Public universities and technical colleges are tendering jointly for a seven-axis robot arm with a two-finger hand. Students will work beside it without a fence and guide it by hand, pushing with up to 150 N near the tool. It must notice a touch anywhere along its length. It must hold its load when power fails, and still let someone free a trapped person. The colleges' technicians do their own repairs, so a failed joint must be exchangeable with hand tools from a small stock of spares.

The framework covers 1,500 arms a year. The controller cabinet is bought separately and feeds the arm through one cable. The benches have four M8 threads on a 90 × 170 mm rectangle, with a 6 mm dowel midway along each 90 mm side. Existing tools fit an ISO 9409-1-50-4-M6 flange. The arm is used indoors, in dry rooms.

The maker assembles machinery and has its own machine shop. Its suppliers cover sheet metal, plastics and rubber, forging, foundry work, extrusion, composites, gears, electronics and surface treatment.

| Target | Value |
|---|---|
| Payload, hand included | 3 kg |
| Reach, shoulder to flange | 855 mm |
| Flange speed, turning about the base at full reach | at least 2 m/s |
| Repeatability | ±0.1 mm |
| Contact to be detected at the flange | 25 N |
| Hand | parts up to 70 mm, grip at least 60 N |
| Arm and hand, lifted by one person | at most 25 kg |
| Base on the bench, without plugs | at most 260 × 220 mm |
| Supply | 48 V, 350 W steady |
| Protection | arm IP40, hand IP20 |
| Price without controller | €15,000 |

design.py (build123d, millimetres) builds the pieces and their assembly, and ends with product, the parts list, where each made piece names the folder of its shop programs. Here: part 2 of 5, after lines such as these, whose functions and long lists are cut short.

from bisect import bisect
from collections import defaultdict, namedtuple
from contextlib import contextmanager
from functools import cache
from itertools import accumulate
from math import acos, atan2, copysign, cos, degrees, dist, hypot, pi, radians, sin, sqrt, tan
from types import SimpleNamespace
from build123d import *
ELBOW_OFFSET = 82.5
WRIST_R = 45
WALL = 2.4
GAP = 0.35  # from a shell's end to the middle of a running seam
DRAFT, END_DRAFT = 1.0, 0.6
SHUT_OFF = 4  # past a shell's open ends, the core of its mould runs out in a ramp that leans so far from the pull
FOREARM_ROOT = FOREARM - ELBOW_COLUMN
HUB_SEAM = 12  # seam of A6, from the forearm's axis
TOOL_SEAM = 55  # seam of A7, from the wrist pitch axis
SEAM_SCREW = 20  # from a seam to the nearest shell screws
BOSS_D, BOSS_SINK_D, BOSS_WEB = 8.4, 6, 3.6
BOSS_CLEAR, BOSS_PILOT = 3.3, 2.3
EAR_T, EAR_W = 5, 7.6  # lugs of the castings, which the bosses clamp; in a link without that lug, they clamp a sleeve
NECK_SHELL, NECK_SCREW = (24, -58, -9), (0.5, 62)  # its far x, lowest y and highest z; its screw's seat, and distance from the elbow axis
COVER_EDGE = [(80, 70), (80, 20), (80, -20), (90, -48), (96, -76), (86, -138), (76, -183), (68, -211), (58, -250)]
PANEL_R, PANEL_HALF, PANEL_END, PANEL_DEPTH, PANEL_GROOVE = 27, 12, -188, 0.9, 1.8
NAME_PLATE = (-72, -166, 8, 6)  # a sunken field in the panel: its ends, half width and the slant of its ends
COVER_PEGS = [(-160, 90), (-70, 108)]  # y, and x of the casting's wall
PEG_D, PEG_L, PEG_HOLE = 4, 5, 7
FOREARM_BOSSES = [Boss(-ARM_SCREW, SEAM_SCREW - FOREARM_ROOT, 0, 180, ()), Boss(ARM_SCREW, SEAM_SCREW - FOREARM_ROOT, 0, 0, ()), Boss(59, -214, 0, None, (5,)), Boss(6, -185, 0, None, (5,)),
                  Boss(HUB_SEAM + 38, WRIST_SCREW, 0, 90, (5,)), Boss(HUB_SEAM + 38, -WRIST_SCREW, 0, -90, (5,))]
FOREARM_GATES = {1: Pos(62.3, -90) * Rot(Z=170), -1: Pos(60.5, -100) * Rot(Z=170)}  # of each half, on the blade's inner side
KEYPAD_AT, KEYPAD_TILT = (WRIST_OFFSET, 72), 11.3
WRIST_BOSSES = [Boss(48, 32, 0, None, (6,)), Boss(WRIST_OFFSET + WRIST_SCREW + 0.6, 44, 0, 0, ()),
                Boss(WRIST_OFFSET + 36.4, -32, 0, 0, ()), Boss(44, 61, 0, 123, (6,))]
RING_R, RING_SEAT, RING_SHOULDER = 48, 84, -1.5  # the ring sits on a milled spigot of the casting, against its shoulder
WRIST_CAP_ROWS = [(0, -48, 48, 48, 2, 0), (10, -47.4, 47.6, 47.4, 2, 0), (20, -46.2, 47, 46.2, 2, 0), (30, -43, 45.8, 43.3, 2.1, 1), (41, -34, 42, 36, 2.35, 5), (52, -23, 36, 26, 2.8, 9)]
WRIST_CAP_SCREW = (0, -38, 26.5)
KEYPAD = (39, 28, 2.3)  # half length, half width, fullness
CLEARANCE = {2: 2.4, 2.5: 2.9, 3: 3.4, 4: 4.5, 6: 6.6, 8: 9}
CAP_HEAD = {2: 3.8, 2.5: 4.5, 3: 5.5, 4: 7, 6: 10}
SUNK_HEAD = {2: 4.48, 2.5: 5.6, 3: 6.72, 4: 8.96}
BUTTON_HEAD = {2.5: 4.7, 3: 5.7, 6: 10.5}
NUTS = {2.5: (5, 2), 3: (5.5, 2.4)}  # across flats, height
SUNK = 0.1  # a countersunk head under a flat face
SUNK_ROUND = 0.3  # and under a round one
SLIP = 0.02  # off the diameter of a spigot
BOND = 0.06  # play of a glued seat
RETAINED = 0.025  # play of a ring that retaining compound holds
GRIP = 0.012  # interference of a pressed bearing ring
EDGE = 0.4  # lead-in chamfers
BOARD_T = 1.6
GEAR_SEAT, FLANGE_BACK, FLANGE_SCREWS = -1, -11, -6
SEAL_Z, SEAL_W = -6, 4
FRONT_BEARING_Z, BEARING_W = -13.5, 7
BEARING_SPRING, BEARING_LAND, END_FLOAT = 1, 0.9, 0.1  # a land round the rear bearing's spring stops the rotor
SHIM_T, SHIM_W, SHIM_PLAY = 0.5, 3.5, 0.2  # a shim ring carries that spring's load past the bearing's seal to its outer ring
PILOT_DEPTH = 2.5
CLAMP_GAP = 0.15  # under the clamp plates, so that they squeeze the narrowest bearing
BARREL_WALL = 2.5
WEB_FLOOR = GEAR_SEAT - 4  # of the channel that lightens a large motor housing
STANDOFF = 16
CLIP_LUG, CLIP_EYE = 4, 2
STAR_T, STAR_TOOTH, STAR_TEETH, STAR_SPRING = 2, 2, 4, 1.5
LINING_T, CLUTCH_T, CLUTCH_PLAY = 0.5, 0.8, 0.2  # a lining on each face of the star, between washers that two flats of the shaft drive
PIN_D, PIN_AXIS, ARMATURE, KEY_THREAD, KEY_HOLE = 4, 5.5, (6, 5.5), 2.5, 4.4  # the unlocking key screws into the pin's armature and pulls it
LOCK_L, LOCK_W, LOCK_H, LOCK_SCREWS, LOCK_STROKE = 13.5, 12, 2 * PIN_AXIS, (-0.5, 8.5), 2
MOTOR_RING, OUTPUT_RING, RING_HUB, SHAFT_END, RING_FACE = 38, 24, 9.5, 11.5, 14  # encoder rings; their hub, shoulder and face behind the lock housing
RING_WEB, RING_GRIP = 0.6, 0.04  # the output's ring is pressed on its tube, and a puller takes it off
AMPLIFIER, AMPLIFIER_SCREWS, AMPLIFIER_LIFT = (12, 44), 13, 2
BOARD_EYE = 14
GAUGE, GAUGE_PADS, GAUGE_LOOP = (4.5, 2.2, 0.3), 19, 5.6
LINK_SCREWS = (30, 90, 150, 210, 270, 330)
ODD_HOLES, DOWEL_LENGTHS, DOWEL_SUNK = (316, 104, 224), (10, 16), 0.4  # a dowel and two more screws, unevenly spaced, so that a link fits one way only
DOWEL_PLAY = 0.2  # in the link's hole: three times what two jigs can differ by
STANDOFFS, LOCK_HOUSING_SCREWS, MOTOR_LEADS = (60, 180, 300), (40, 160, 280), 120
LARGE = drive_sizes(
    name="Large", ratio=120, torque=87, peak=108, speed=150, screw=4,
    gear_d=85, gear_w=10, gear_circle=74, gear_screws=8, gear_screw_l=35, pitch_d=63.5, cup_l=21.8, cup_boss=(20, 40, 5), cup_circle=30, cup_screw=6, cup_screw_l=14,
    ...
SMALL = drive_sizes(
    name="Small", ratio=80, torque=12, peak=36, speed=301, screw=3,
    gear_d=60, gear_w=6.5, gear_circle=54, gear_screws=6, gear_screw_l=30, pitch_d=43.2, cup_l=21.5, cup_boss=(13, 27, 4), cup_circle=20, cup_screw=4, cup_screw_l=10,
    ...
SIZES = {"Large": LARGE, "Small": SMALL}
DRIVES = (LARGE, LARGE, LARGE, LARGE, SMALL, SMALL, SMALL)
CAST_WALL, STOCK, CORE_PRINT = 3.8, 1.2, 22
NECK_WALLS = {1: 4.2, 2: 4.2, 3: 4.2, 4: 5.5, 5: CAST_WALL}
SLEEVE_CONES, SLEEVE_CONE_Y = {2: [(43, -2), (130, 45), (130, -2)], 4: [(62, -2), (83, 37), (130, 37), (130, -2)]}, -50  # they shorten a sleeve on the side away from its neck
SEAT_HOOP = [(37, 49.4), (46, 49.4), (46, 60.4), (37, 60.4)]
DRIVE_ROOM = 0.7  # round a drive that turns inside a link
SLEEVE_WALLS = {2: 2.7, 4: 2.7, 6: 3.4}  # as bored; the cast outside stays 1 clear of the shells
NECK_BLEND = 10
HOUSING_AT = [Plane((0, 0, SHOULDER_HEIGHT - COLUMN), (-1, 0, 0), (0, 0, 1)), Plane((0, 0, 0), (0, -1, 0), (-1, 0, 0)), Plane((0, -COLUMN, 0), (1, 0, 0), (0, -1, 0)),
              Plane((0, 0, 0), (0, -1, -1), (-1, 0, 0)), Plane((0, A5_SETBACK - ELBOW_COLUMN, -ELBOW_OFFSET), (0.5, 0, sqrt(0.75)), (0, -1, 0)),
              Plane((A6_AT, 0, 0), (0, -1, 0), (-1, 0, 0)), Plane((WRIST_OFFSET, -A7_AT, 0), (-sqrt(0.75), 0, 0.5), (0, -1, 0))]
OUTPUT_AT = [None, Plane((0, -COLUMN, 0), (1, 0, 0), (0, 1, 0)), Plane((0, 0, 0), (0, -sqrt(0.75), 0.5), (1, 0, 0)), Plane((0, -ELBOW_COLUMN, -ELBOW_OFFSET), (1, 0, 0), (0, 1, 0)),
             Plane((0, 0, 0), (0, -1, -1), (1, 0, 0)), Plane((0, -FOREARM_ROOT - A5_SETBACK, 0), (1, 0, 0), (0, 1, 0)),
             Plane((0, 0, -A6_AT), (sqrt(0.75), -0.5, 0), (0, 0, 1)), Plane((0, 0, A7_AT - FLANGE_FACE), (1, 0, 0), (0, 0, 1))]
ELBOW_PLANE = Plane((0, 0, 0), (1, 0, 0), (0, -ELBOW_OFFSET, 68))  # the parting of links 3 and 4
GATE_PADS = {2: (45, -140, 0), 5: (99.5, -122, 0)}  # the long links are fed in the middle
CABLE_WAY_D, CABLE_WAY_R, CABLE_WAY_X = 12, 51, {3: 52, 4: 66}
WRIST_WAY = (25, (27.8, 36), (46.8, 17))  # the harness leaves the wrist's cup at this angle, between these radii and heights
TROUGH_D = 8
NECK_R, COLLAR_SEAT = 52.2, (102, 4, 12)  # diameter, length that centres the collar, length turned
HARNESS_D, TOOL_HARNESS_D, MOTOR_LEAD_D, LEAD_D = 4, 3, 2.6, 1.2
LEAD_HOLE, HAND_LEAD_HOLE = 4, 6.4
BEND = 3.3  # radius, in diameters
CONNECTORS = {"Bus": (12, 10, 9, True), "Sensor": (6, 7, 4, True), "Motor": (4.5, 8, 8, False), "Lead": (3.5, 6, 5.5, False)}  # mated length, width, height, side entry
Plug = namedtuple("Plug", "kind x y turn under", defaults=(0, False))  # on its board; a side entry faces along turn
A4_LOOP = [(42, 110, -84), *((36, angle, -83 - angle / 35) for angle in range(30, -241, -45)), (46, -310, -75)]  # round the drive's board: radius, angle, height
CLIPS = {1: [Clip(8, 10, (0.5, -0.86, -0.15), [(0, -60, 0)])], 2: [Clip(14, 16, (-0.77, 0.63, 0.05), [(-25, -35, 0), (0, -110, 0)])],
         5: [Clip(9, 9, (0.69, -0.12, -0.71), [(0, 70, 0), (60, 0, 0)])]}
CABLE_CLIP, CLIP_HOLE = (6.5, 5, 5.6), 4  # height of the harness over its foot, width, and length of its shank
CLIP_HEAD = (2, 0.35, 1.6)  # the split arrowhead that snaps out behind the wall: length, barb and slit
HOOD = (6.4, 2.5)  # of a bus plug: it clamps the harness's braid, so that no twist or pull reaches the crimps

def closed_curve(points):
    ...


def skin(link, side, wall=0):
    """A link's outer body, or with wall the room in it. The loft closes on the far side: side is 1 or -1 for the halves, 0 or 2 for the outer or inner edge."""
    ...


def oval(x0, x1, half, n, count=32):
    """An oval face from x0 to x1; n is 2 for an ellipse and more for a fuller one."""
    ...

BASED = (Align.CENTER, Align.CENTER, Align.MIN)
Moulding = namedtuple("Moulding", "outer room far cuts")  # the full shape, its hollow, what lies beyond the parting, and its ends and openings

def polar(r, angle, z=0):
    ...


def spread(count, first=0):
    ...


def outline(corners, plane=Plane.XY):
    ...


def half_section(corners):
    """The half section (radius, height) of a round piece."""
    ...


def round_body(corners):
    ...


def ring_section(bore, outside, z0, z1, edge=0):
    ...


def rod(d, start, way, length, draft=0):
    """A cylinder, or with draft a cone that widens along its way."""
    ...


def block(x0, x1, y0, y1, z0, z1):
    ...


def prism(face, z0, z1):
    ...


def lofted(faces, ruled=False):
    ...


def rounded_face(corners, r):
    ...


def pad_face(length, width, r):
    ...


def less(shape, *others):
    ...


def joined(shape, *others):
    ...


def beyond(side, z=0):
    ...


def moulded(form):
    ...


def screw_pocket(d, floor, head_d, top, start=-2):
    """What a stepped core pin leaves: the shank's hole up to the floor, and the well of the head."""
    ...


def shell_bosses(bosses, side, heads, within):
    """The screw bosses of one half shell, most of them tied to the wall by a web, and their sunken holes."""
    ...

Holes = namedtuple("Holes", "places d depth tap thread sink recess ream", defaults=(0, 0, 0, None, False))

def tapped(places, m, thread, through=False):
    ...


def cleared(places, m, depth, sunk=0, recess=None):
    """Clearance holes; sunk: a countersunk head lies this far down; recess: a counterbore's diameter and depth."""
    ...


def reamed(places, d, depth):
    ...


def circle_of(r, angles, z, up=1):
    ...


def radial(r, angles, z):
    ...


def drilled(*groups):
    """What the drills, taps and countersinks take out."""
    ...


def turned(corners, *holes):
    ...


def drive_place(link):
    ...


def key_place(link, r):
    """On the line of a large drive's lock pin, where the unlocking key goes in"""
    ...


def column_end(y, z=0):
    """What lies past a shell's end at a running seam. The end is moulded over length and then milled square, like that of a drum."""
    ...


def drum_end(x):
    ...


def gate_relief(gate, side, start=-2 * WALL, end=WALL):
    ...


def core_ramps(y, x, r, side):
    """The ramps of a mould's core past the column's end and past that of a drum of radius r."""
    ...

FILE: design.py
def cover_side(side, lean=0):
    """All that lies outside (1) or inside (-1) the edge of the forearm's cover. With lean, it is the ramp of a mould's core, which meets that edge at the hub's crest."""
    edge = Edge.make_spline([Vector(p) for p in COVER_EDGE])
    rest = Wire.make_polygon([COVER_EDGE[-1], (COVER_EDGE[-1][0], -400), (400 * side, -400), (400 * side, 400), (COVER_EDGE[0][0], 400), COVER_EDGE[0]], close=False)
    slope = tan(radians(lean))
    return Solid.extrude(Pos(WRIST_R * abs(slope) + 200 * slope, 0, -200) * Face(Wire([edge, *rest.edges()])), (-400 * slope, 0, 400))


def forearm_ramps(side):
    return [cover_side(1, side * SHUT_OFF), *core_ramps(-FOREARM_ROOT, HUB_SEAM, WRIST_R, side)]


@cache
def forearm_moulding(side):
    posts, holes = shell_bosses(FOREARM_BOSSES, side, side > 0, 50)
    ends = [column_end(-FOREARM_ROOT), drum_end(HUB_SEAM)]
    return Moulding(skin("forearm", side), less(skin("forearm", side, WALL), *posts), [beyond(side), gate_relief(FOREARM_GATES[-side], side)], [cover_side(1), *ends, *holes])


@cache
def make_forearm_front_shell():
    return moulded(forearm_moulding(1))


@cache
def make_forearm_back_shell():
    return moulded(forearm_moulding(-1))


@cache
def forearm_cover_moulding():
    with BuildSketch() as keyhole:
        Circle(PANEL_R)
        with Locations((PANEL_END / 2, 0)):
            RectangleRounded(-PANEL_END, 2 * PANEL_HALF, PANEL_HALF - 3)
        fillet([v for v in keyhole.vertices() if -PANEL_R < v.X < 0], 45)
        offset(amount=-PANEL_GROOVE, mode=Mode.SUBTRACT)
    near, far, half, slant = NAME_PLATE
    field = rounded_face([(near, -half), (near - slant, half), (far + slant, half), (far, -half)], 1.5)
    panel = [less(Solid.extrude(Plane.YZ.offset(70) * face, (80, 0, 0)), skin("forearm", 0, PANEL_DEPTH)) for face in (keyhole.face(), field)]
    pegs = [Pos(x, y) * Rot(Y=90) * round_body([(0, -PEG_L), (PEG_D / 2, -PEG_L, 0.5), (PEG_D / 2, 0), (PEG_D / 2 + 0.3, 14), (0, 14)]) for y, x in COVER_PEGS]
    return Moulding(skin("forearm", 0), less(skin("forearm", 0, WALL), *pegs), [cover_side(-1)], panel)


@cache
def make_forearm_cover():
    return moulded(forearm_cover_moulding())


KEYPAD_PLANE = Plane((*KEYPAD_AT, 0), x_dir=polar(1, -KEYPAD_TILT), z_dir=polar(1, 90 - KEYPAD_TILT))


def keypad_oval(grow):
    length, width, n = KEYPAD
    return oval(-length - grow, length + grow, width + grow, n)


@cache
def wrist_cap_body(wall=0):
    last = len(WRIST_CAP_ROWS) - 1
    return lofted([Pos(Z=z - wall * k / last - (k == 0)) * Rot(Y=tilt) * oval(x0 + wall, x1 - wall, half - wall, n) for k, (z, x0, x1, half, n, tilt) in enumerate(WRIST_CAP_ROWS)])


def wrist_ring_section():
    bore = (RING_SEAT + BOND) / 2
    return [(bore, GAP - HUB_SEAM, EDGE), (WRIST_R + 0.4, GAP - HUB_SEAM), (RING_R, -1), (RING_R, 0), (bore + 2, 0), (bore + 2, RING_SHOULDER), (bore, RING_SHOULDER, 0.3)]


@cache
def wrist_moulding(side):
    posts, holes = shell_bosses(WRIST_BOSSES, side, side < 0, 36)
    top = KEYPAD_PLANE.location
    seat = [top * prism(keypad_oval(0.15), -9, 3), top * prism(keypad_oval(1.65), -4.6, -2.4)]  # the keypad's window and the groove for its rim
    room = less(skin("wrist", side, WALL), top * Rot(X=side * DRAFT) * block(-90, 90, -90, 90, -6, 20), *posts)
    neighbour = wrist_cap_body(-0.15) if side > 0 else round_body([(0, -60), (WRIST_R + 0.7, -60), (WRIST_R + 0.7, -HUB_SEAM), (RING_R + 0.15, -1.2), (RING_R + 0.15, 5), (0, 5)])
    ends = [column_end(-TOOL_SEAM), top * Rot(X=side * DRAFT) * block(-90, 90, -90, 90, -0.7, 20)]
    return Moulding(skin("wrist", side), room, [beyond(side), *seat, neighbour], ends + holes)


@cache
def make_wrist_outer_shell():
    return moulded(wrist_moulding(1))


@cache
def make_wrist_inner_shell():
    return moulded(wrist_moulding(-1))


@cache
def wrist_cap_moulding():
    x, y, z = WRIST_CAP_SCREW
    post = rod(BOSS_D, (x, y, z), (0, 0, 1), 24, DRAFT)
    hole = Pos(x, y, z) * screw_pocket(BOSS_CLEAR, 2.5, BOSS_SINK_D, 30, -1)
    height, x0, x1, half, n, tilt = WRIST_CAP_ROWS[-1]
    face = Pos(Z=height) * Rot(Y=tilt) * lofted([Pos(Z=z) * oval(x0 + rim, x1 - rim, half - rim, n) for z, rim in ((-0.6, 2.6), (1, 1))], True)
    return Moulding(wrist_cap_body(), less(wrist_cap_body(WALL), post), [beyond(1), skin("wrist", 1, WALL)], [hole, face])


@cache
def make_wrist_cap():
    return moulded(wrist_cap_moulding())


@cache
def make_wrist_ring():
    with BuildPart() as ring:
        revolve(half_section(wrist_ring_section()))
    return ring.part


# ---- Pieces of a drive, in two sizes


def gear_screws(d, z, up=1):
    return circle_of(d.gear_circle / 2, spread(d.gear_screws, 7.5 if d is LARGE else 0), z, up)


def pins(d, which, z):
    """The spring pins that carry the torque: 0 in the circular spline, 1 in the torque ring."""
    return circle_of((d.gear_circle, d.pin_circle)[which] / 2, spread(d.pins, d.pin_angles[which]), z)


def pin_holes(d, which, z, depth=None):
    return Holes(pins(d, which, z), d.screw, (depth or d.pin_depth) + 0.5)


def motor_housing_section(d):
    flange, seal, bearing, stator = (d.flange_d - SLIP) / 2, d.seal_d / 2, (d.journal[1] + RETAINED) / 2, (d.motor_d + BOND) / 2
    top, end = GEAR_SEAT + PILOT_DEPTH, d.back + 2
    return [(seal - 2, GEAR_SEAT), (d.gear_d / 2, GEAR_SEAT), (d.gear_d / 2, top, EDGE), (flange, top, EDGE), (flange, FLANGE_BACK, 0.6), (d.barrel_r, FLANGE_BACK),
            (d.barrel_r, end, EDGE), (stator, end, EDGE), (stator, d.stack_top), (stator - 1, d.stack_top), (stator - 1, FRONT_BEARING_Z), (bearing, FRONT_BEARING_Z, EDGE),
            (bearing, FRONT_BEARING_Z + BEARING_W), (seal, FRONT_BEARING_Z + BEARING_W, 0.3), (seal, SEAL_Z + SEAL_W), (seal - 2, SEAL_Z + SEAL_W)]


def motor_housing_holes(d):
    return [tapped(gear_screws(d, GEAR_SEAT), 3, 7), pin_holes(d, 0, GEAR_SEAT), tapped(radial(d.flange_d / 2, LINK_SCREWS + d.odd_holes[1:], FLANGE_SCREWS), d.screw, 7.5),
            reamed(radial(d.flange_d / 2, d.odd_holes[:1], FLANGE_SCREWS), d.dowel, 7.5), cleared(radial(d.barrel_r, LOCK_HOUSING_SCREWS, d.shield_z - 3), 3, BARREL_WALL, SUNK_ROUND)]


@cache
def make_motor_housing(size):
    d = SIZES[size]
    with BuildPart() as housing:
        revolve(half_section(motor_housing_section(d)))
        if d.web_channel:
            r, width = d.web_channel
            revolve(half_section(ring_section(2 * r - width, 2 * r + width, FRONT_BEARING_Z, WEB_FLOOR)), mode=Mode.SUBTRACT)
        add(drilled(*motor_housing_holes(d)), mode=Mode.SUBTRACT)
    return housing.part


def gear_housing_section(d):
    """Its bore passes over the output hub's shoulder."""
    bore, rim, waist, outside, foot = d.pitch_d / 2 + d.cup_room, d.gear_d / 2 + 2.5, d.waist_d / 2, d.housing_d / 2, d.gear_top - PILOT_DEPTH
    shoulder, seat = max(sum(d.cross[:2]) / 4 + 1, bore + 0.3), (d.cross[1] + SLIP) / 2
    return [(bore, d.gear_top), (d.gear_d / 2, d.gear_top), (d.gear_d / 2, foot, EDGE), (rim, foot, EDGE), (rim, d.gear_top + 3), (waist, d.gear_top + 3), (waist, d.cross_z - 4),
            (outside, d.cross_z - 4), (outside, d.cross_top - CLAMP_GAP, EDGE), (seat, d.cross_top - CLAMP_GAP, EDGE), (seat, d.cross_z),
            (shoulder, d.cross_z), (shoulder, d.cross_z - 3), (bore, d.cross_z - 3)]


def gear_screw_head(d):
    return GEAR_SEAT - 6 + d.gear_screw_l


def clamp_screws(d, z):
    return circle_of(d.clamp_circle / 2, spread(d.gear_screws, 30), z)


def gear_housing_holes(d):
    """The heads have more room than the shanks. In the large size, the counterbore is as wide as passes the bearing's seat."""
    hole, counterbore = d.gear_screw_seat
    return [Holes(gear_screws(d, d.cross_z), hole, d.cross_z - d.gear_top + 0.1, recess=(counterbore, d.cross_z - gear_screw_head(d))),
            tapped(clamp_screws(d, d.cross_top - CLAMP_GAP), d.clamp_screw, 6.5)]


@cache
def make_gear_housing(size):
    return turned(gear_housing_section(SIZES[size]), *gear_housing_holes(SIZES[size]))


def lock_housing_section(d):
    spigot, bearing, rear = (d.motor_d + BOND - SLIP) / 2, d.journal[1] / 2, d.shim_z
    return [(bearing - 4, d.back), (d.barrel_r, d.back, EDGE), (d.barrel_r, d.back + 2), (spigot, d.back + 2), (spigot, d.shield_z, EDGE), (bearing, d.shield_z, EDGE),
            (bearing, rear - END_FLOAT), (bearing - BEARING_LAND, rear - END_FLOAT), (bearing - BEARING_LAND, rear - BEARING_SPRING), (bearing - 4, rear - BEARING_SPRING)]


def lock_screws(d, z):
    x, y = LOCK_SCREWS
    return [Rot(Z=d.lock_angle) * Pos(d.lock_r + LOCK_L / 2 + x, side * y, z) * Rot(X=180) for side in (-1, 1)]


def lock_housing_holes(d):
    depth = d.shield_z - d.back
    return [tapped(circle_of(d.standoff_r, STANDOFFS, d.back, -1), 2.5, depth, True), tapped(lock_screws(d, d.back), 2.5, 5.5),
            Holes(circle_of(d.lead_r, [MOTOR_LEADS], d.back, -1), LEAD_HOLE, depth + 0.1), tapped(radial((d.motor_d + BOND) / 2, LOCK_HOUSING_SCREWS, d.shield_z - 3), 3, 5)]


@cache
def make_lock_housing(size):
    return turned(lock_housing_section(SIZES[size]), *lock_housing_holes(SIZES[size]))


def outer_clamp_section(d):
    return ring_section(sum(d.cross[:2]) / 2 + 2, d.housing_d, d.cross_top, d.cross_top + d.clamp_t, 0.3)


def outer_clamp_holes(d):
    return [cleared(clamp_screws(d, d.cross_top + d.clamp_t), d.clamp_screw, d.clamp_t, SUNK)]


@cache
def make_outer_clamp(size):
    return turned(outer_clamp_section(SIZES[size]), *outer_clamp_holes(SIZES[size]))


def ring_screws(d, z):
    return circle_of(d.ring_circle / 2, spread(d.gear_screws, 180 / d.gear_screws), z)


def cup_screws(d, z):
    """Class 12.9, at 15 kN (M6) or 6.5 kN (M4): at a friction of 0.15 the cup's face holds 270 or 58 N m, more than the drive's peak and the lock's slip."""
    return circle_of(d.cup_circle / 2, spread(d.gear_screws), z, -1)


def inner_clamp_section(d):
    return ring_section(d.cup_boss[0] + 0.1, d.cross[0] + 9, d.cross_top, d.ring_z, 0.3)


def inner_clamp_holes(d):
    return [cleared(ring_screws(d, d.ring_z), d.screw, d.clamp_t), pin_holes(d, 1, d.ring_z, depth=d.clamp_t)]


@cache
def make_inner_clamp(size):
    return turned(inner_clamp_section(SIZES[size]), *inner_clamp_holes(SIZES[size]))


def output_hub_section(d):
    bore, pilot, seat, boss = d.tube[1] / 2, (d.cup_boss[0] - SLIP) / 2, (d.cross[0] - 0.01) / 2, d.cup_boss[1] / 2
    return [(bore, d.cup_end - 3, 0.3), (pilot, d.cup_end - 3, 0.3), (pilot, d.cup_end), (boss, d.cup_end), (boss, d.cross_z - 2), (seat + d.hub_shoulder, d.cross_z - 2, EDGE), (seat + d.hub_shoulder, d.cross_z),
            (seat, d.cross_z), (seat, d.cross_top - CLAMP_GAP, EDGE), (pilot, d.cross_top - CLAMP_GAP), (pilot, d.ring_z + 4, 0.3), (bore, d.ring_z + 4, 0.3)]


def output_hub_holes(d):
    face = d.cross_top - CLAMP_GAP
    return [tapped(cup_screws(d, d.cup_end), d.cup_screw, d.cup_screw_l - d.cup_boss[2] + 1.5),
            tapped(ring_screws(d, face), d.screw, d.ring_screw_l - (d.ring_floor - face) + 1.5), pin_holes(d, 1, face)]


@cache
def make_output_hub(size):
    return turned(output_hub_section(SIZES[size]), *output_hub_holes(SIZES[size]))


def torque_ring_section(d):
    bore, rim, (hub, recess) = d.cup_boss[0] / 2, (d.ring_d - SLIP) / 2, d.window
    return [(bore, d.ring_z, EDGE), (hub - 1, d.ring_z), (hub - 1, d.rim_z), (rim, d.rim_z, EDGE), (rim, d.ring_top, 0.6), (recess + 0.5, d.ring_top), (recess + 0.5, d.ring_floor),
            (d.tube[0] / 2 + 0.5, d.ring_floor, EDGE), (d.tube[0] / 2 + 0.5, d.ring_z + 4.5), (bore, d.ring_z + 4.5)]


def amplifier_screws(z):
    return circle_of(AMPLIFIER_SCREWS, (0, 180), z)


def torque_ring_holes(d):
    depth, rim = d.ring_floor - d.ring_z, d.ring_d / 2 - d.window[1]
    return [cleared(ring_screws(d, d.ring_floor), d.screw, depth, SUNK), pin_holes(d, 1, d.ring_floor, depth=depth), tapped(amplifier_screws(d.ring_floor), 2, depth, True),
            tapped(radial(d.ring_d / 2, LINK_SCREWS + ODD_HOLES[1:], d.rim_screws), d.screw, rim, True), reamed(radial(d.ring_d / 2, ODD_HOLES[:1], d.rim_screws), d.dowel, rim + 1)]


def ring_window(d):
    """Radius, width and half angle of the slots between the gauged spokes."""
    r, width = sum(d.window) / 2, d.window[1] - d.window[0]
    return r, width, 180 / len(LINK_SCREWS) - degrees((width + d.spoke) / 2 / r)


@cache
def make_torque_ring(size):
    d = SIZES[size]
    r, width, half = ring_window(d)
    with BuildPart() as ring:
        revolve(half_section(torque_ring_section(d)))
        with BuildSketch(Plane.XY.offset(d.ring_z)):
            for angle in LINK_SCREWS:
                SlotArc(Edge.make_three_point_arc(*(polar(r, angle + turn) for turn in (-half, 0, half))), width)
        extrude(amount=d.ring_top - d.ring_z, mode=Mode.SUBTRACT)
        add(drilled(*torque_ring_holes(d)), mode=Mode.SUBTRACT)
    return ring.part


def rotor_shaft_section(d, stock=0):
    """The seal's track lies 1 mm under the journal, so that the front bearing passes over it clear. Nothing is pressed into or onto the thin tail."""
    journal, track, seat, tail = (d.journal[0] + GRIP) / 2 + stock, d.seal_track / 2 + stock, (d.rotor_bore - BOND) / 2, (d.star_bore - RETAINED) / 2 + stock
    nose, end, collar, (groove, near, far) = GEAR_SEAT + PILOT_DEPTH, d.back - SHAFT_END, d.journal[0] / 2 + 1.5, d.clip_groove
    front, rear, bearing = (bore / 2 for bore in (*d.shaft_bore, d.tube_bearing[0] + RETAINED))
    return [(front, nose, 0.3), (track, nose, EDGE), (track, FRONT_BEARING_Z + BEARING_W), (journal, FRONT_BEARING_Z + BEARING_W, 0.3), (journal, FRONT_BEARING_Z), (collar, FRONT_BEARING_Z),
            (collar, d.stack_top + 3.5), (seat + 1, d.stack_top + 3.5), (seat + 1, d.stack_top + 2),
            (seat, d.stack_top + 2), (seat, d.stack_z, EDGE), (collar, d.stack_z), (collar, d.shield_z), (journal, d.shield_z), (journal, d.clutch_top, 0.2),
            (tail, d.clutch_top), (tail, near), (groove, near), (groove, far), (tail, far), (tail, end, 0.3),
            (bearing, end, 0.3), (bearing, end + d.tube_bearing[1]), (rear, end + d.tube_bearing[1]), (rear, -12), (front, -12 + (rear - front) / tan(radians(70)))]


def cam_screws(d, z):
    return circle_of(d.cam_circle / 2, spread(3), z)


def rotor_shaft_holes(d):
    return [tapped(cam_screws(d, GEAR_SEAT + PILOT_DEPTH), d.cam_screw, 6)]


@cache
def make_rotor_shaft(size):
    d = SIZES[size]
    with BuildPart() as shaft:
        revolve(half_section(rotor_shaft_section(d)))
        for r, z0, z1 in d.chambers:
            revolve(half_section(ring_section(d.shaft_bore[0], 2 * r, z0, z1)), mode=Mode.SUBTRACT)
        with Locations((0, 0, d.clutch_top)), PolarLocations(d.flat, 2):
            Box(3, d.star_bore, SHAFT_END, align=(Align.MIN, Align.CENTER, Align.MAX), mode=Mode.SUBTRACT)
        add(drilled(*rotor_shaft_holes(d)), mode=Mode.SUBTRACT)
    return shaft.part


def cable_tube_section(d, play=BOND):
    return ring_section(d.tube[0], d.tube[1] - play, d.back - RING_FACE, d.ring_z + 4, 0.3)


@cache
def make_cable_tube(size):
    return turned(cable_tube_section(SIZES[size]))


@cache
def make_lock_star(size):
    """Its two linings centre it on the shaft and slip on the keyed washers, so that no steel rubs on steel. At a dry friction of 0.3 to 0.5 it holds 137 to 228 N m
    at a large joint and 20 to 34 at a small one: more than the loaded arm's weight, and less than the 395 and 87 N m that the gears bear for a moment."""
    d = SIZES[size]
    with BuildPart() as star:
        with BuildSketch():
            Circle(d.star_r - STAR_TOOTH)
            with PolarLocations(d.star_r - STAR_TOOTH, STAR_TEETH, 180 / STAR_TEETH):
                RectangleRounded(2 * STAR_TOOTH - 0.2, 3.5, 0.3)
            Circle(d.star_bore / 2 + 0.3, mode=Mode.SUBTRACT)
        extrude(amount=STAR_T)
    return star.part


@cache
def make_clutch_washer(size):
    d = SIZES[size]
    with BuildPart() as washer:
        with BuildSketch():
            Circle(d.clutch_d / 2)
        extrude(amount=CLUTCH_T)
        with BuildSketch():
            Circle((d.star_bore + CLUTCH_PLAY) / 2)
            Rectangle(2 * d.flat + CLUTCH_PLAY, d.clutch_d, mode=Mode.INTERSECT)
        extrude(amount=CLUTCH_T, mode=Mode.SUBTRACT)
    return washer.part


def board_place(r, angle):
    """On the drive board, which lies with its parts away from the motor."""
    return polar(r, -angle)[:2]


def drive_plugs(d):
    def plug(kind, r, angle, inward=False, under=False):
        return Plug(kind, *board_place(r, angle), 180 * inward - angle, under)

    return {"in": plug("Bus", 14, 0), "out": plug("Bus", 21.5, 240, True), "sensor": plug("Sensor", 12.5, 60, True), "motor": plug("Motor", d.lead_r, MOTOR_LEADS, under=True),
            "lock": plug("Lead", *d.lock_plug, under=True), **({"keys": plug("Lead", 23, 30)} if d is SMALL else {})}


@cache
def make_drive_board(size):
    d = SIZES[size]
    with BuildPart() as board:
        with BuildSketch():
            Circle(d.board_d / 2)
            Circle(BOARD_EYE / 2, mode=Mode.SUBTRACT)
            with Locations(*(board_place(d.standoff_r, angle) for angle in STANDOFFS)):
                Circle(1.35, mode=Mode.SUBTRACT)
        extrude(amount=BOARD_T)
    return board.part


@cache
def make_amplifier_board():
    with BuildPart() as board:
        with BuildSketch():
            Circle(AMPLIFIER[1] / 2)
            Circle(AMPLIFIER[0] / 2, mode=Mode.SUBTRACT)
            with Locations(*amplifier_screws(0)):
                Circle(1.1, mode=Mode.SUBTRACT)
        extrude(amount=BOARD_T)
    return board.part


# ---- Bought parts of a drive


@cache
def make_circular_spline(size):
    d = SIZES[size]  # the fine teeth are drawn as smooth faces, and the oval cam round
    return turned(ring_section(d.pitch_d + 0.1, d.gear_d - SLIP, GEAR_SEAT, d.gear_top, 0.6), cleared(gear_screws(d, d.gear_top), 3, d.gear_w), pin_holes(d, 0, d.gear_top, depth=d.gear_w))


@cache
def make_flexspline(size):
    d = SIZES[size]
    r, (bore, boss, thick), end = d.pitch_d / 2 - 0.2, d.cup_boss, d.cup_end
    return turned([(bore / 2, end, 0.5), (boss / 2, end), (boss / 2, end - 0.4), (r - 0.4, end - 0.4, 2), (r - 0.4, d.gear_top + 1), (r, d.gear_top), (r, GEAR_SEAT + 0.5), (r - 1.1, GEAR_SEAT + 0.5),
                   (r - 1.1, end - 1.1, 1.7), (boss / 2, end - 1.1), (boss / 2, end - thick), (bore / 2, end - thick)], cleared(cup_screws(d, end - thick), d.cup_screw, thick))


@cache
def make_wave_generator(size):
    d = SIZES[size]
    r, balls, top, seat = d.pitch_d / 2 - 1.4, 0.41 * d.pitch_d, d.gear_top - 0.5, (d.seal_track + SLIP) / 2
    return turned([(d.shaft_bore[0] / 2, top), (balls - 1, top), (balls - 1, top - 1.5), (balls + 1, top - 1.5), (balls + 1, top), (r, top, 0.5), (r, GEAR_SEAT + 0.5), (seat, GEAR_SEAT + 0.5, 0.3),
                   (seat, GEAR_SEAT + PILOT_DEPTH), (d.shaft_bore[0] / 2, GEAR_SEAT + PILOT_DEPTH)], cleared(cam_screws(d, top), d.cam_screw, top - GEAR_SEAT - PILOT_DEPTH))


@cache
def make_roller_outer_ring(size):
    bore, outside, width = SIZES[size].cross
    r, mid, roller = (bore + outside) / 4 + 0.1, width / 2, width / 4
    return turned([(r, 0), (outside / 2, 0, 0.6), (outside / 2, width, 0.6), (r, width), (r, mid + roller), (r + roller, mid), (r, mid - roller)])


@cache
def make_roller_inner_ring(size):
    bore, outside, width = SIZES[size].cross
    r, mid, roller = (bore + outside) / 4 - 0.1, width / 2, width / 4  # rows of rollers and balls are drawn as ridges
    return turned([(bore / 2, 0, 0.6), (r, 0), (r, mid - roller - 0.1), (r + roller + 0.1, mid), (r, mid + roller + 0.1), (r, width), (bore / 2, width, 0.6)])


def bearing_sizes(size, which):
    d = SIZES[size]
    return (*d.journal, BEARING_W) if which == "rotor" else (d.tube[1], *d.tube_bearing)


@cache
def make_bearing_outer_ring(size, which):
    bore, outside, width = bearing_sizes(size, which)
    r, mid, ball = bore / 2 + (outside - bore) / 6 + 0.05, width / 2, (outside - bore) / 8
    return turned([(r, 0), (outside / 2, 0, 0.3), (outside / 2, width, 0.3), (r, width), (r, mid + ball), (r + ball, mid), (r, mid - ball)])


@cache
def make_bearing_inner_ring(size, which):
    bore, outside, width = bearing_sizes(size, which)
    r, mid, ball = bore / 2 + (outside - bore) / 6, width / 2, (outside - bore) / 8
    return turned([(bore / 2, 0, 0.3), (r, 0), (r, mid - ball), (r + ball, mid), (r, mid + ball), (r, width), (bore / 2, width, 0.3)])


@cache
def make_stator(size):
    d = SIZES[size]
    bore, outside, turns = d.air_gap_d / 2, d.motor_d / 2, d.end_turns
    with BuildPart() as stator:
        revolve(half_section(ring_section(d.air_gap_d, d.motor_d, 0, d.stack, 0.3)))
        revolve(half_section(ring_section(d.air_gap_d + 2.6, d.motor_d - 4, -turns, d.stack + turns, 1.2)))
        with Locations((0, 0, -turns), (0, 0, d.stack + turns)), PolarLocations((bore + outside) / 2, 18, 10):
            Box(outside - bore, 1, 1.5 * turns, mode=Mode.SUBTRACT)  # between the coils
    return stator.part


@cache
def make_rotor(size):
    d = SIZES[size]
    with BuildPart() as rotor:
        with BuildSketch(Plane.XY.offset(-2)):
            Circle(d.air_gap_d / 2 - 0.6)
            Circle(d.rotor_bore / 2, mode=Mode.SUBTRACT)
            with PolarLocations(d.air_gap_d / 2, 20):
                Rectangle(4.5, 0.5, mode=Mode.SUBTRACT)  # between the magnets
        extrude(amount=d.stack + 4)
        chamfer(rotor.edges().filter_by(GeomType.CIRCLE).group_by(SortBy.RADIUS)[0], EDGE)
    return rotor.part


@cache
def make_shaft_seal(size):
    d = SIZES[size]
    lip, outside = d.seal_track / 2 - 0.2, d.seal_d / 2 + 0.12
    return turned([(lip + 1, 0), (outside, 0), (outside, SEAL_W, 0.5), (outside - 1.2, SEAL_W), (outside - 1.2, 1), (lip + 1.8, 1), (lip + 1.2, 3.2), (lip, 3.2), (lip, 2.6)])


@cache
def make_bearing_spring(size):
    return turned(ring_section(*SIZES[size].bearing_spring, 0, BEARING_SPRING))  # wave washers are drawn flat, at their working height


@cache
def make_bearing_shim(size):
    d = SIZES[size]
    return turned(ring_section(d.shim_bore, d.journal[1] - SHIM_PLAY, 0, SHIM_T))


@cache
def make_star_spring(size):
    d = SIZES[size]
    return turned(ring_section(d.star_bore + 0.3, d.clutch_d, 0, STAR_SPRING))


@cache
def make_clutch_lining(size):
    d = SIZES[size]
    return turned(ring_section(d.star_bore + 0.1, d.clutch_d, 0, LINING_T))

@cache
def make_circlip(size):
    groove, thick, width, lug, gap = SIZES[size].clip  # DIN 471
    inner, across = groove / 2, gap / 2 + CLIP_LUG / 2
    with BuildPart() as clip:
        with BuildSketch() as flat:
            with Locations((0, 0.2 * width)):
                Circle(inner + 0.8 * width)
            with Locations((-across, -0.6 * inner), (across, -0.6 * inner)):
                Rectangle(CLIP_LUG, inner + lug, align=(Align.CENTER, Align.MAX))
            Circle(inner + lug, mode=Mode.INTERSECT)
            Circle(inner, mode=Mode.SUBTRACT)
            Rectangle(gap, inner + 2 * lug, align=(Align.CENTER, Align.MAX), mode=Mode.SUBTRACT)
            fillet(flat.vertices(), 0.15 * width)
            down = sqrt((inner + lug - CLIP_EYE) ** 2 - across**2)
            with Locations((-across, -down), (across, -down)):
                Circle(CLIP_EYE / 2, mode=Mode.SUBTRACT)
        extrude(amount=thick)
    return clip.part


@cache
def make_lock_solenoid():
    """A coil 10.4 across in an iron case. A pulse of 0.5 A gives 660 ampere-turns and 1.5 N at full stroke, against 0.7 N of spring."""
    x, y = LOCK_SCREWS
    with BuildPart() as body:
        Box(LOCK_L, LOCK_W, LOCK_H, align=BASED)
        with BuildSketch(), Locations((x, 0)):
            SlotCenterToCenter(2 * y, 5, rotation=90)
        extrude(amount=1.5)
        with Locations((x, y), (x, -y)):
            Hole(CLEARANCE[2.5] / 2)
        with Locations(Pos(0, 0, PIN_AXIS) * Rot(Y=-90)):
            Cylinder(PIN_D / 2 + 0.03, LOCK_L, align=BASED, mode=Mode.SUBTRACT)  # the bolt's bush
            Cylinder(ARMATURE[0] / 2 + 0.03, ARMATURE[1] + LOCK_STROKE, mode=Mode.SUBTRACT)
            Cylinder(KEY_THREAD / 2 + 0.1, LOCK_L, mode=Mode.SUBTRACT)  # the key's way through the pole
    return body.part


@cache
def make_lock_pin():
    """It weighs 1.6 g. At full speed its spring throws it home within one gap of a large star, and 1.5 of its 2 mm within one of a small star; it catches from 1 mm."""
    r, armature, end, back = PIN_D / 2, ARMATURE[0] / 2, LOCK_L / 2, (ARMATURE[1] + LOCK_STROKE) / 2
    front = back - ARMATURE[1]
    return turned([(0, -end), (r, -end, 0.3), (r, front), (armature, front), (armature, back), (KEY_THREAD / 2, back, 0.2), (KEY_THREAD / 2, back - 4), (0, back - 4)])


@cache
def make_motor_encoder_ring(size):
    """It slides on, and is bonded on its bore and against the shaft's end."""
    d = SIZES[size]
    bore, outside, eye = d.star_bore / 2, MOTOR_RING / 2, d.tube_bearing[0] / 2 + 0.5
    recess = [(OUTPUT_RING / 2 + 0.5, -RING_FACE), (OUTPUT_RING / 2 + 0.5, -SHAFT_END - RING_WEB), (eye, -SHAFT_END - RING_WEB)] if d is SMALL else [(eye, -RING_FACE)]
    return turned([(bore, -RING_HUB, 0.2), (bore + 2, -RING_HUB), (bore + 2, -SHAFT_END), (outside, -SHAFT_END), (outside, -RING_FACE), *recess, (eye, -SHAFT_END), (bore, -SHAFT_END)])


@cache
def make_output_encoder_ring(size):
    """Its hub stops on the inner ring of the tube's bearing."""
    bore, back = (SIZES[size].tube[1] - BOND - RING_GRIP) / 2, -SHAFT_END - RING_WEB - 0.4
    return turned([(bore, -RING_FACE, 0.2), (OUTPUT_RING / 2, -RING_FACE, 0.2), (OUTPUT_RING / 2, back, 0.2), (bore + 0.8, back), (bore + 0.8, -SHAFT_END), (bore, -SHAFT_END, 0.2)])


@cache
def make_strain_gauge():
    with BuildPart() as gauge:
        Box(*GAUGE, align=BASED)
    return gauge.part


@cache
def make_encoder_head():
    with BuildPart() as head:
        Box(4, 5, STANDOFF - RING_FACE - 0.4, align=BASED)
    return head.part


# ---- Standard parts


@cache
def make_screw(kind, m, length):
    r = m / 2
    shank = [(0, -length), (r - 0.12 * m, -length), (r, 0.12 * m - length)]
    if kind == "Cap":
        top, head = m, [(r, 0), (CAP_HEAD[m] / 2, 0), (CAP_HEAD[m] / 2, m, m / 10)]
    elif kind == "Countersunk":
        top, head = 0, [(r, r - SUNK_HEAD[m] / 2), (SUNK_HEAD[m] / 2, 0)]
    elif kind == "Button":
        top, head = 0.55 * m, [(r, 0), (BUTTON_HEAD[m] / 2, 0), (BUTTON_HEAD[m] / 2, 0.1 * m), (0.7 * m, 0.36 * m), (0.42 * m, 0.55 * m)]
    else:
        shank = [(0, -length), (0.1 * m, -length), (r, 0.8 * m - length)]
        top, head = 0.83 * m, [(r, 0), (0.95 * m, 0), (0.95 * m, 0.83 * m, m / 3)]
    with BuildPart() as screw:
        revolve(half_section([*shank, *head, (0, top)]))
        with BuildSketch(Plane.XY.offset(top)):
            RegularPolygon(0.33 * m, 6, major_radius=False)
        extrude(amount=-0.45 * m, mode=Mode.SUBTRACT)
    return screw.part


@cache
def make_spring_pin(d, length):
    """ISO 8752, as it sits in its drilled hole; free, it is 0.4 larger."""
    with BuildPart() as pin:
        revolve(half_section([(0.3 * d, 0), (d / 2, 0, 0.1 * d), (d / 2, length, 0.1 * d), (0.3 * d, length)]))
        with Locations((0, d / 2)):
            Box(0.12 * d, d, length, align=BASED, mode=Mode.SUBTRACT)
    return pin.part


@cache
def make_pull_dowel(d, length):
    """DIN 7979, m6, with a thread in its outer end for the puller."""
    r = (d + GRIP) / 2
    return turned([(0, -length), (r, -length, 0.5), (r, 0, 0.2), (0.3 * d, 0), (0.3 * d, -d), (0, -d)])


@cache
def make_key_plug():
    return turned([(0, -0.9), (KEY_HOLE / 2 + 0.1, -0.9, 0.3), (KEY_HOLE / 2 + 0.1, 0.9), (KEY_THREAD / 2, 0.9), (KEY_THREAD / 2, 0), (0, 0)])


@cache
def make_nut(m, size=None):
    flats, height = size or NUTS[m]
    with BuildPart() as nut:
        with BuildSketch():
            RegularPolygon(flats / 2, 6, major_radius=False)
        extrude(amount=height)
        revolve(half_section([(m / 2, 0), (0.58 * flats, 0, 0.35), (0.58 * flats, height, 0.35), (m / 2, height)]), mode=Mode.INTERSECT)
    return nut.part


@cache
def make_standoff(length, stud):
    with BuildPart() as standoff:
        with BuildSketch():
            RegularPolygon(2.5, 6, major_radius=False, rotation=30)
        extrude(amount=length)
        Cylinder(1.25, stud, align=(Align.CENTER, Align.CENTER, Align.MAX))
        with Locations((0, 0, length)):
            Hole(1.25, 5.3)
    return standoff.part


@cache
def make_connector(kind):
    """A header with its latched plug in it."""
    length, width, height, side = CONNECTORS[kind]
    with BuildPart() as connector:
        with Locations((-length / 8 * side, 0)):
            Box(length * (0.75 if side else 1), width, height * (0.85 if side else 0.7), align=BASED)
        with Locations((0, 0, height * 0.15)):
            Box(length - 0.8 * (not side), width - 1.2, height * (0.62 if side else 0.85), align=BASED)
            Box(length / 2 if side else length, width / 3, height * 0.85, align=BASED)
        if kind == "Bus":
            with BuildSketch(Plane((length / 2 - 1, 0, height / 2), z_dir=(1, 0, 0))):
                Circle(HOOD[0] / 2)
                Circle(HARNESS_D / 2, mode=Mode.SUBTRACT)
            extrude(amount=HOOD[1] + 1)
    return connector.part


@cache
def make_lead_grommet():
    r, bore = LEAD_HOLE / 2 + 0.1, MOTOR_LEAD_D / 2 + 0.05
    return turned([(bore, -9.8), (r, -9.8, 0.3), (r, 0), (r + 0.7, 0), (r + 0.7, 1), (bore, 1)])


@cache
def make_harness_grommet(size):
    """Lines the eye of the torque ring. The harness and the sensor lead turn and slide freely in it."""
    d = SIZES[size]
    r, bore, length = d.tube[0] / 2 + 0.65, d.tube[0] / 2 - 0.3, d.ring_floor - d.ring_z - 4.2
    return turned([(bore, -length), (r, -length, 0.3), (r, 0), (r + 1.5, 0), (r + 1.5, 1.5, 0.4), (bore, 1.5, 0.8)])


@cache
def make_spacer():
    return turned(ring_section(2.2, 4, 0, AMPLIFIER_LIFT))


@cache
def make_boss_sleeve():
    return turned(ring_section(3.2, 7, 0, EAR_T, 0.3))


# ---- The way of the harness


def loop(plane, z0, z1, last, r, d=HARNESS_D):
    """From a drive's axis outward, and round it as far as the last angle. It winds and unwinds as the joint turns."""
    out = 2 * BEND * d + 0.2
    plan = [(out, 0), (out, out), (-out / 3, out), *(polar(r, angle)[:2] for angle in range(180, last + 1, 45))]
    return [plane.from_local_coords(point) for point in [(0, 0, z0), *((x, y, z0 + (z1 - z0) * k / (len(plan) - 1)) for k, (x, y) in enumerate(plan))]]


def harness_way(link):
    """Its corners in a link, and the straight length before the next plug."""
    def elbow(x, r, z=0):
        return ELBOW_PLANE.from_local_coords((x, -r, z))

    blade = Plane((75, -148, 0), (0, 0, 1), (16, 82, 0))
    round_a4 = Plane(drive_place(3))
    return [([*loop(Plane((0, 0, 0), (0, 0, 1), (0, 1, 0)), -122, -119, 360, 25), (22, -104, 12), (31, -88, 0), (57, -60, 0)], 8.5),
            ([*loop(Plane((0, 0, 0), (0, 0, -1), (1, 0, 0)), 96, 75, 495, 25), (72, -6, 23), (65.3, -32, 1), (64.5, -49.5, 0), (31.5, -90, 0)], 15.5),
            ([(0, -54, -ELBOW_OFFSET), elbow(23, 53), elbow(52, 50), *(round_a4.from_local_coords(polar(r, angle, z)) for r, angle, z in A4_LOOP)], 21),
            ([*loop(Plane((0, 0, 0), ELBOW_PLANE.y_dir * -1, (1, 0, 0)), 80, 75, 270, 24), elbow(77, 26, -6), elbow(77.5, 45.3), elbow(25, 57.5)], 10),
            ([(0, -213, 0), (50, -185, 0), *(blade.from_local_coords(polar(10.5, 90 * k, 11.5 * k - 8)) for k in range(9))], 14),
            ([*loop(Plane((0, 0, 0), polar(1, WRIST_WAY[0]), (0, 0, -1)), -40, -35, 270, 22), *(polar(r, WRIST_WAY[0], z) for r, z in WRIST_WAY[1:]), (56, 27, 18.5)], 17),
            (loop(Plane((0, 0, 0), (0, 1, 0), (0, 0, 1)), -35.5, -27, 540, 22, TOOL_HARNESS_D), 13)][link - 1]


def clip_place(link, clip):
    """On the harness, with X along it and Z away from the wall."""
    start, end = map(Vector, harness_way(link)[0][clip.leg : clip.leg + 2])
    run, away = (end - start).normalized(), Vector(clip.away)
    return Plane(start + run * clip.along, run, away - run * away.dot(run)).location


def clip_holes(link):
    return Holes([clip_place(link, clip) * Pos(Z=-2 * CABLE_CLIP[0]) * Rot(X=180) for clip in CLIPS.get(link, ())], CLIP_HOLE, CABLE_CLIP[0] + 1)


def wrist_trough():
    """X down the trough in the wrist's cup, Z out of it."""
    start, end = (Vector(polar(r, WRIST_WAY[0], height + 1)) for r, height in WRIST_WAY[1:])
    return Plane(start, end - start, polar(1, WRIST_WAY[0], 1)).location


@cache
def make_cable_clip():
    height, width, shank = CABLE_CLIP
    head, barb, slit = CLIP_HEAD
    bore, r, catch = HARNESS_D / 2 + 0.2, CLIP_HOLE / 2 - 0.05, -height - shank
    with BuildPart() as clip:
        revolve(half_section([(0, catch - head), (r - 0.4, catch - head), (CLIP_HOLE / 2 + barb, catch), (r, catch), (r, -height), (r + 1, -height),
                              (1.5, 1.2 - height), (1.5, -bore - 0.3), (0, -bore - 0.3)]))
        with Locations((0, 0, catch - head)):
            Box(slit, 2 * CLIP_HOLE, head + shank - 0.2, align=BASED, mode=Mode.SUBTRACT)
        with BuildSketch(Plane.YZ):
            Circle(bore + 1.1)
            Circle(bore, mode=Mode.SUBTRACT)
            Rectangle(0.7 * HARNESS_D, HARNESS_D, align=(Align.CENTER, Align.MIN), mode=Mode.SUBTRACT)
        extrude(amount=width / 2, both=True)
    return clip.part


@cache
def make_board_grommet():
    """Lines a drive board's eye. Its trumpet carries the harness's bend, and its throat keeps that off the end of the tube."""
    r, throat, top = BOARD_EYE / 2 + 0.05, SMALL.tube[0] / 2 - 0.3, BOARD_T + 0.6
    return turned([(throat, -1.3, 0.2), (r + 0.6, -1.3, 0.5), (r + 0.6, 0), (r, 0), (r, BOARD_T), (r + 0.6, BOARD_T), (r + 0.6, top), (r, top), (throat + 1.6, 0.8), (throat, -1)])


@cache
def make_lipped_bush():
    """Cut back at both ends: one lip lines the groove in the lower elbow's cup, the other the hole in its neck, clear of the drive that turns beside it."""
    r = CABLE_WAY_D / 2
    with BuildPart() as bush:
        revolve(half_section(ring_section(CABLE_WAY_D - 1.8, CABLE_WAY_D - BOND, -24, -1)))
        extrude(outline([(-r - 1, -17), (1.5, -11), (1.5, 0), (-r - 1, 0)], Plane.YZ), amount=r + 1, both=True, mode=Mode.SUBTRACT)
        extrude(outline([(1.8, -25), (r + 1, -25), (r + 1, -14.5), (1.8, -14.5)], Plane.YZ), amount=r + 1, both=True, mode=Mode.SUBTRACT)
    return bush.part


@cache
def make_trough_liner():
    with BuildPart() as liner:
        with BuildSketch(Plane.YZ.offset(8)):
            Circle(TROUGH_D / 2 - 0.02)
            Circle(TROUGH_D / 2 - 1, mode=Mode.SUBTRACT)
            with Locations((0, -1)):
                Rectangle(TROUGH_D, TROUGH_D, align=(Align.CENTER, Align.MIN), mode=Mode.SUBTRACT)
        extrude(amount=15)
    return liner.part


# ---- Cast links

Casting = namedtuple("Casting", "metal cores seats holes")
Seat = namedtuple("Seat", "at face steps")  # its Z points out of the mouth; radius of the faced rim; (diameter, depth) of each bore


def link_seat(link, end):
    """Where a link meets a drive: the drive, its place, the radius of the link's outside, the height of the screws, and the wall."""
    if end == "housing":
        d = DRIVES[link]
        wall = d.screw + 0.6 if link else (COLLAR_SEAT[0] - d.flange_d) / 2
        return d, drive_place(link), d.flange_d / 2 + wall, FLANGE_SCREWS, wall
    d, wall = DRIVES[link - 1], 10 if link in (2, 4) else 9.5 if link == 6 else 4
    return d, OUTPUT_AT[link].location, d.ring_d / 2 + wall, d.rim_screws, wall


def odd_holes(d, end):
    return d.odd_holes if end == "housing" else ODD_HOLES


def link_screws(link, end):
    """Eight radial screws, or seven where a neck stands, draw a link's wall onto the drive's spigot. At 6 kN (M4) or 3.3 kN (M3) and a friction of 0.15,
    the weakest seat holds 200 N m at a large joint and 65 at a small one without play; beyond that the screws bear in shear."""
    d, at, r, z, wall = link_seat(link, end)
    angles = LINK_SCREWS[1:] if (link, end) in ((2, "output"), (6, "output"), (6, "housing")) else LINK_SCREWS
    return cleared([at * place for place in radial(r, angles + odd_holes(d, end)[1:], z)], d.screw, wall, SUNK_ROUND), d.screw, wall


def link_dowel(link, end):
    """One dowel, tight in the drive and free in the link, clocks the link until the screws are in."""
    d, at, r, z, wall = link_seat(link, end)
    return Holes([at * place for place in radial(r, odd_holes(d, end)[:1], z)], d.dowel + DOWEL_PLAY, wall + 1)


def rim_holes(link):
    """The holes for both rings of screws and dowels; beside a sleeve, the heads get a spot face."""
    output = link_screws(link, "output")[0]
    return [link_screws(link, "housing")[0], output if link % 2 else output._replace(recess=(round(output.sink + 2, 1), 0)), link_dowel(link, "housing"), link_dowel(link, "output")]


def housing_end(link, length, past=0, tail=None, wall=CAST_WALL):
    """The barrel that takes a drive's flange and stands round its motor: metal, core and seat. past: how far the core runs out of an open end; tail: the radius that it narrows or thickens to."""
    d, at = DRIVES[link], HOUSING_AT[link].location * Rot(Z=70)
    bore, ring, room = d.flange_d / 2, d.flange_d / 2 + d.screw + 0.6, d.barrel_r + 1.6
    outside, step = room + wall, d.back - 4
    narrow = [(outside, step), (tail, step - 12)] if tail else []
    last = tail or outside
    swell = [(room + CAST_WALL, -SEAM_SCREW - 5), (outside, -SEAM_SCREW - 8)] * (wall > CAST_WALL)  # behind the shells' bosses
    metal = [(0, 3), (ring, 0.5 + STOCK), (ring, FLANGE_BACK - 3.6), (room + CAST_WALL, FLANGE_BACK - 5.8), *swell, *narrow, (last, -length), (0, -length - 2)]
    core = [(0, CORE_PRINT + 2), (bore - STOCK, CORE_PRINT), (bore - STOCK, FLANGE_BACK + STOCK), (room, FLANGE_BACK + STOCK), *((r - wall, z + 1) for r, z in narrow if last < outside),
            (min(last - wall, room), -length - past), (0, -length - (past + 2 if past else 6))]
    if not past:  # a closed barrel tapers into its neck, inside before outside
        metal[-1:] = [(outside - 6, -length - NECK_BLEND), (0, -length - NECK_BLEND - 2)]
        core[-2:-1] = [(room, d.back - 3), (room - 3.5, -length - 2)]
    return at * round_body(metal), at * round_body(core), Seat(at * Pos(Z=0.5), ring + 1, [(d.flange_d, 0.5 - FLANGE_BACK)])


def output_end(link, behind, skirt=None, eye=None, vault=()):
    """The cup that sits on a torque ring: metal, core and seat. behind: its outline past the ring; skirt: where a sleeve round the drive begins; eye: radius of an open end; vault: inner outline of a closed one."""
    d, at, wall = DRIVES[link - 1], OUTPUT_AT[link].location * Rot(Z=70), link_screws(link, "output")[2]
    bore, room = d.ring_d / 2, d.housing_d / 2 + DRIVE_ROOM
    end, inside = behind[-1][1], eye or bore - 4
    roof = vault or [(inside, end + (CORE_PRINT if eye else 0)), (0, end + (CORE_PRINT + 2 if eye else 3))]
    core = [(bore - STOCK, d.ring_top - STOCK), (roof[0][0], d.ring_top - STOCK), *roof]
    if skirt:
        crest = room + SLEEVE_WALLS[link]
        metal = [(0, skirt - 3), (crest - 0.2, skirt), (crest, skirt + 10), (crest - 0.3, d.rim_z + 0.5), (bore + wall + 0.15, d.rim_z + 2.6)]
        core = [(0, skirt - CORE_PRINT - 2), (room - STOCK, skirt - CORE_PRINT), (room - STOCK, d.rim_z - STOCK), (bore - STOCK, d.rim_z - STOCK), *core]
        mouth = skirt - 20
        seat = Seat(at * Pos(Z=mouth) * Rot(X=180), 0, [(2 * room, d.rim_z - 0.3 - mouth), (d.ring_d, d.ring_top - mouth)])
    else:
        metal = [(0, d.rim_z - 3), (bore + wall, d.rim_z - STOCK)]
        core = [(0, d.rim_z - CORE_PRINT - 2), (bore - STOCK, d.rim_z - CORE_PRINT), *core]
        seat = Seat(at * Pos(Z=d.rim_z - 0.4) * Rot(X=180), bore + wall + 1, [(d.ring_d, d.rim_w + 0.4)])
    cup = at * round_body([*metal, (bore + wall, d.ring_top), *behind, (0, end + 2)])
    return less(cup, Pos(Y=SLEEVE_CONE_Y) * Rot(X=-90) * Rot(Y=90) * round_body(SLEEVE_CONES[link])) if link in SLEEVE_CONES else cup, at * round_body(core), seat


def neck(rows, wall=0, plane=Plane.XY):
    """An oval tube through the rows, or with wall its core, which runs past both ends."""
    sections = []
    for k, (x0, y0, x1, y1, half) in enumerate(rows):
        before, after = rows[max(k - 1, 0)], rows[min(k + 1, len(rows) - 1)]
        ends = [Vector(x, y) + Vector(after[i + 1] - before[i + 1], before[i] - after[i]).normalized() * wall * (1 - i) for i, x, y in ((0, x0, y0), (2, x1, y1))]
        across = (ends[1] - ends[0]).normalized()
        past = Vector(0, wall * ((k == len(rows) - 1) - (k == 0)) / 2)
        points = [(ends[0] + ends[1]) / 2 + past + across * ((ends[1] - ends[0]).length / 2 * cos(radians(a))) + Vector(0, 0, (half - wall) * sin(radians(a))) for a in spread(16, 70)]
        sections.append(closed_curve([plane.from_local_coords(p) for p in points]))
    return Solid.make_loft(sections)


def ears(link, bosses, roots):
    """The lugs that the shells are screwed to, each running to its root in the casting, and their holes."""
    mine = [boss for boss in bosses if link in boss.ear]
    lugs = []
    for boss, (x, y) in zip(mine, roots):
        length = dist((boss.x, boss.y), (x, y))
        at = Pos(boss.x, boss.y, boss.z) * Rot(Z=degrees(atan2(y - boss.y, x - boss.x))) * Pos(length / 2)
        lugs.append(at * lofted([Pos(Z=z) * pad_face(length + w, w, w / 2 - 0.2) for z, w in ((-EAR_T / 2, EAR_W - 0.3), (0, EAR_W), (EAR_T / 2, EAR_W - 0.3))], True))
    return lugs, cleared([Pos(boss.x, boss.y, boss.z + EAR_T / 2) for boss in mine], 3, EAR_T)


def link_casting(link, ends, rows, bosses, roots, holes=(), plane=Plane.XY):
    lugs, lug_holes = ears(link, bosses, roots)
    metal, cores, seats = zip(*ends)
    if plane is ELBOW_PLANE:
        pad = plane.location * Pos(NECK_SCREW[0], -NECK_SCREW[1]) * Rot(Y=-90)
        post = pad * rod(9, (0, 0, 0), (0, 0, -1), 11, 2)
        lugs, cores, holes = [*lugs, post], [less(cores[0], post), cores[1]], [*holes, tapped([pad], 3, 11, True)]
    if link in GATE_PADS:
        lugs.append(Pos(1) * rod(12, GATE_PADS[link], (-1, 0, 0), 6, 10))
    if link == 2:  # the neck's side walls thicken towards the seat, which runs on across its mouth as a closed hoop
        narrowed = [*rows[:-2], *((*row[:4], row[4] - 4) for row in rows[-2:])]
        hollow = less(neck(narrowed, NECK_WALLS[2]), OUTPUT_AT[2].location * Rot(Z=180) * round_body(SEAT_HOOP))
    else:
        hollow = neck(rows, NECK_WALLS[link], plane)
    if link == 1:  # the harness turns out of the neck towards its plug
        hollow = joined(hollow, rod(7, (64, -48, 0), (0.5, 0.85, 0), 24))
    return Casting(joined(neck(rows, 0, plane), *metal, *lugs), joined(hollow, *cores), seats, [*rim_holes(link), lug_holes, clip_holes(link), *holes])


def seat_section(seat):
    corners, top = [(0, 6), *([(seat.face, 6), (seat.face, 0)] if seat.face else [(seat.steps[0][0] / 2, 6)])], 0
    for k, (d, depth) in enumerate(seat.steps):
        corners += [(d / 2, -top, 0.5)] * bool(seat.face or k) + [(d / 2, -depth)]
        top = depth
    return [*corners, (0, -top)]


def machined(casting, *more):
    with BuildPart() as link:
        add(casting.metal)
        add(casting.cores, mode=Mode.SUBTRACT)
        for seat in casting.seats:
            revolve(seat.at * half_section(seat_section(seat)), seat.at.z_axis, mode=Mode.SUBTRACT)
        add([*drilled(*casting.holes), *more], mode=Mode.SUBTRACT)
    return link.part


def cover_pegs():
    return [Pos(x + 1, y) * Rot(Y=90) for y, x in COVER_PEGS]


@cache
def make_peg_grommet():
    r, bore = PEG_HOLE / 2 + 0.05, PEG_D / 2 - 0.3
    return turned([(bore, -9), (r, -9), (r + 0.5, -7.6), (r, -7.6), (r, 0), (r + 1, 0), (r + 1, 1), (bore, 1, 0.4)])


def key_way(link):
    return Holes([key_place(link, LARGE.barrel_r + 7)], KEY_HOLE, 7)


def cable_way(link):
    x = CABLE_WAY_X[link]
    return Holes([ELBOW_PLANE.location * Pos(x, -CABLE_WAY_R) * Rot(Y=90)], CABLE_WAY_D, x - 38)


@cache
def make_cable_bush():
    return turned(ring_section(CABLE_WAY_D - 1.8, CABLE_WAY_D + 0.2, -10, -2))
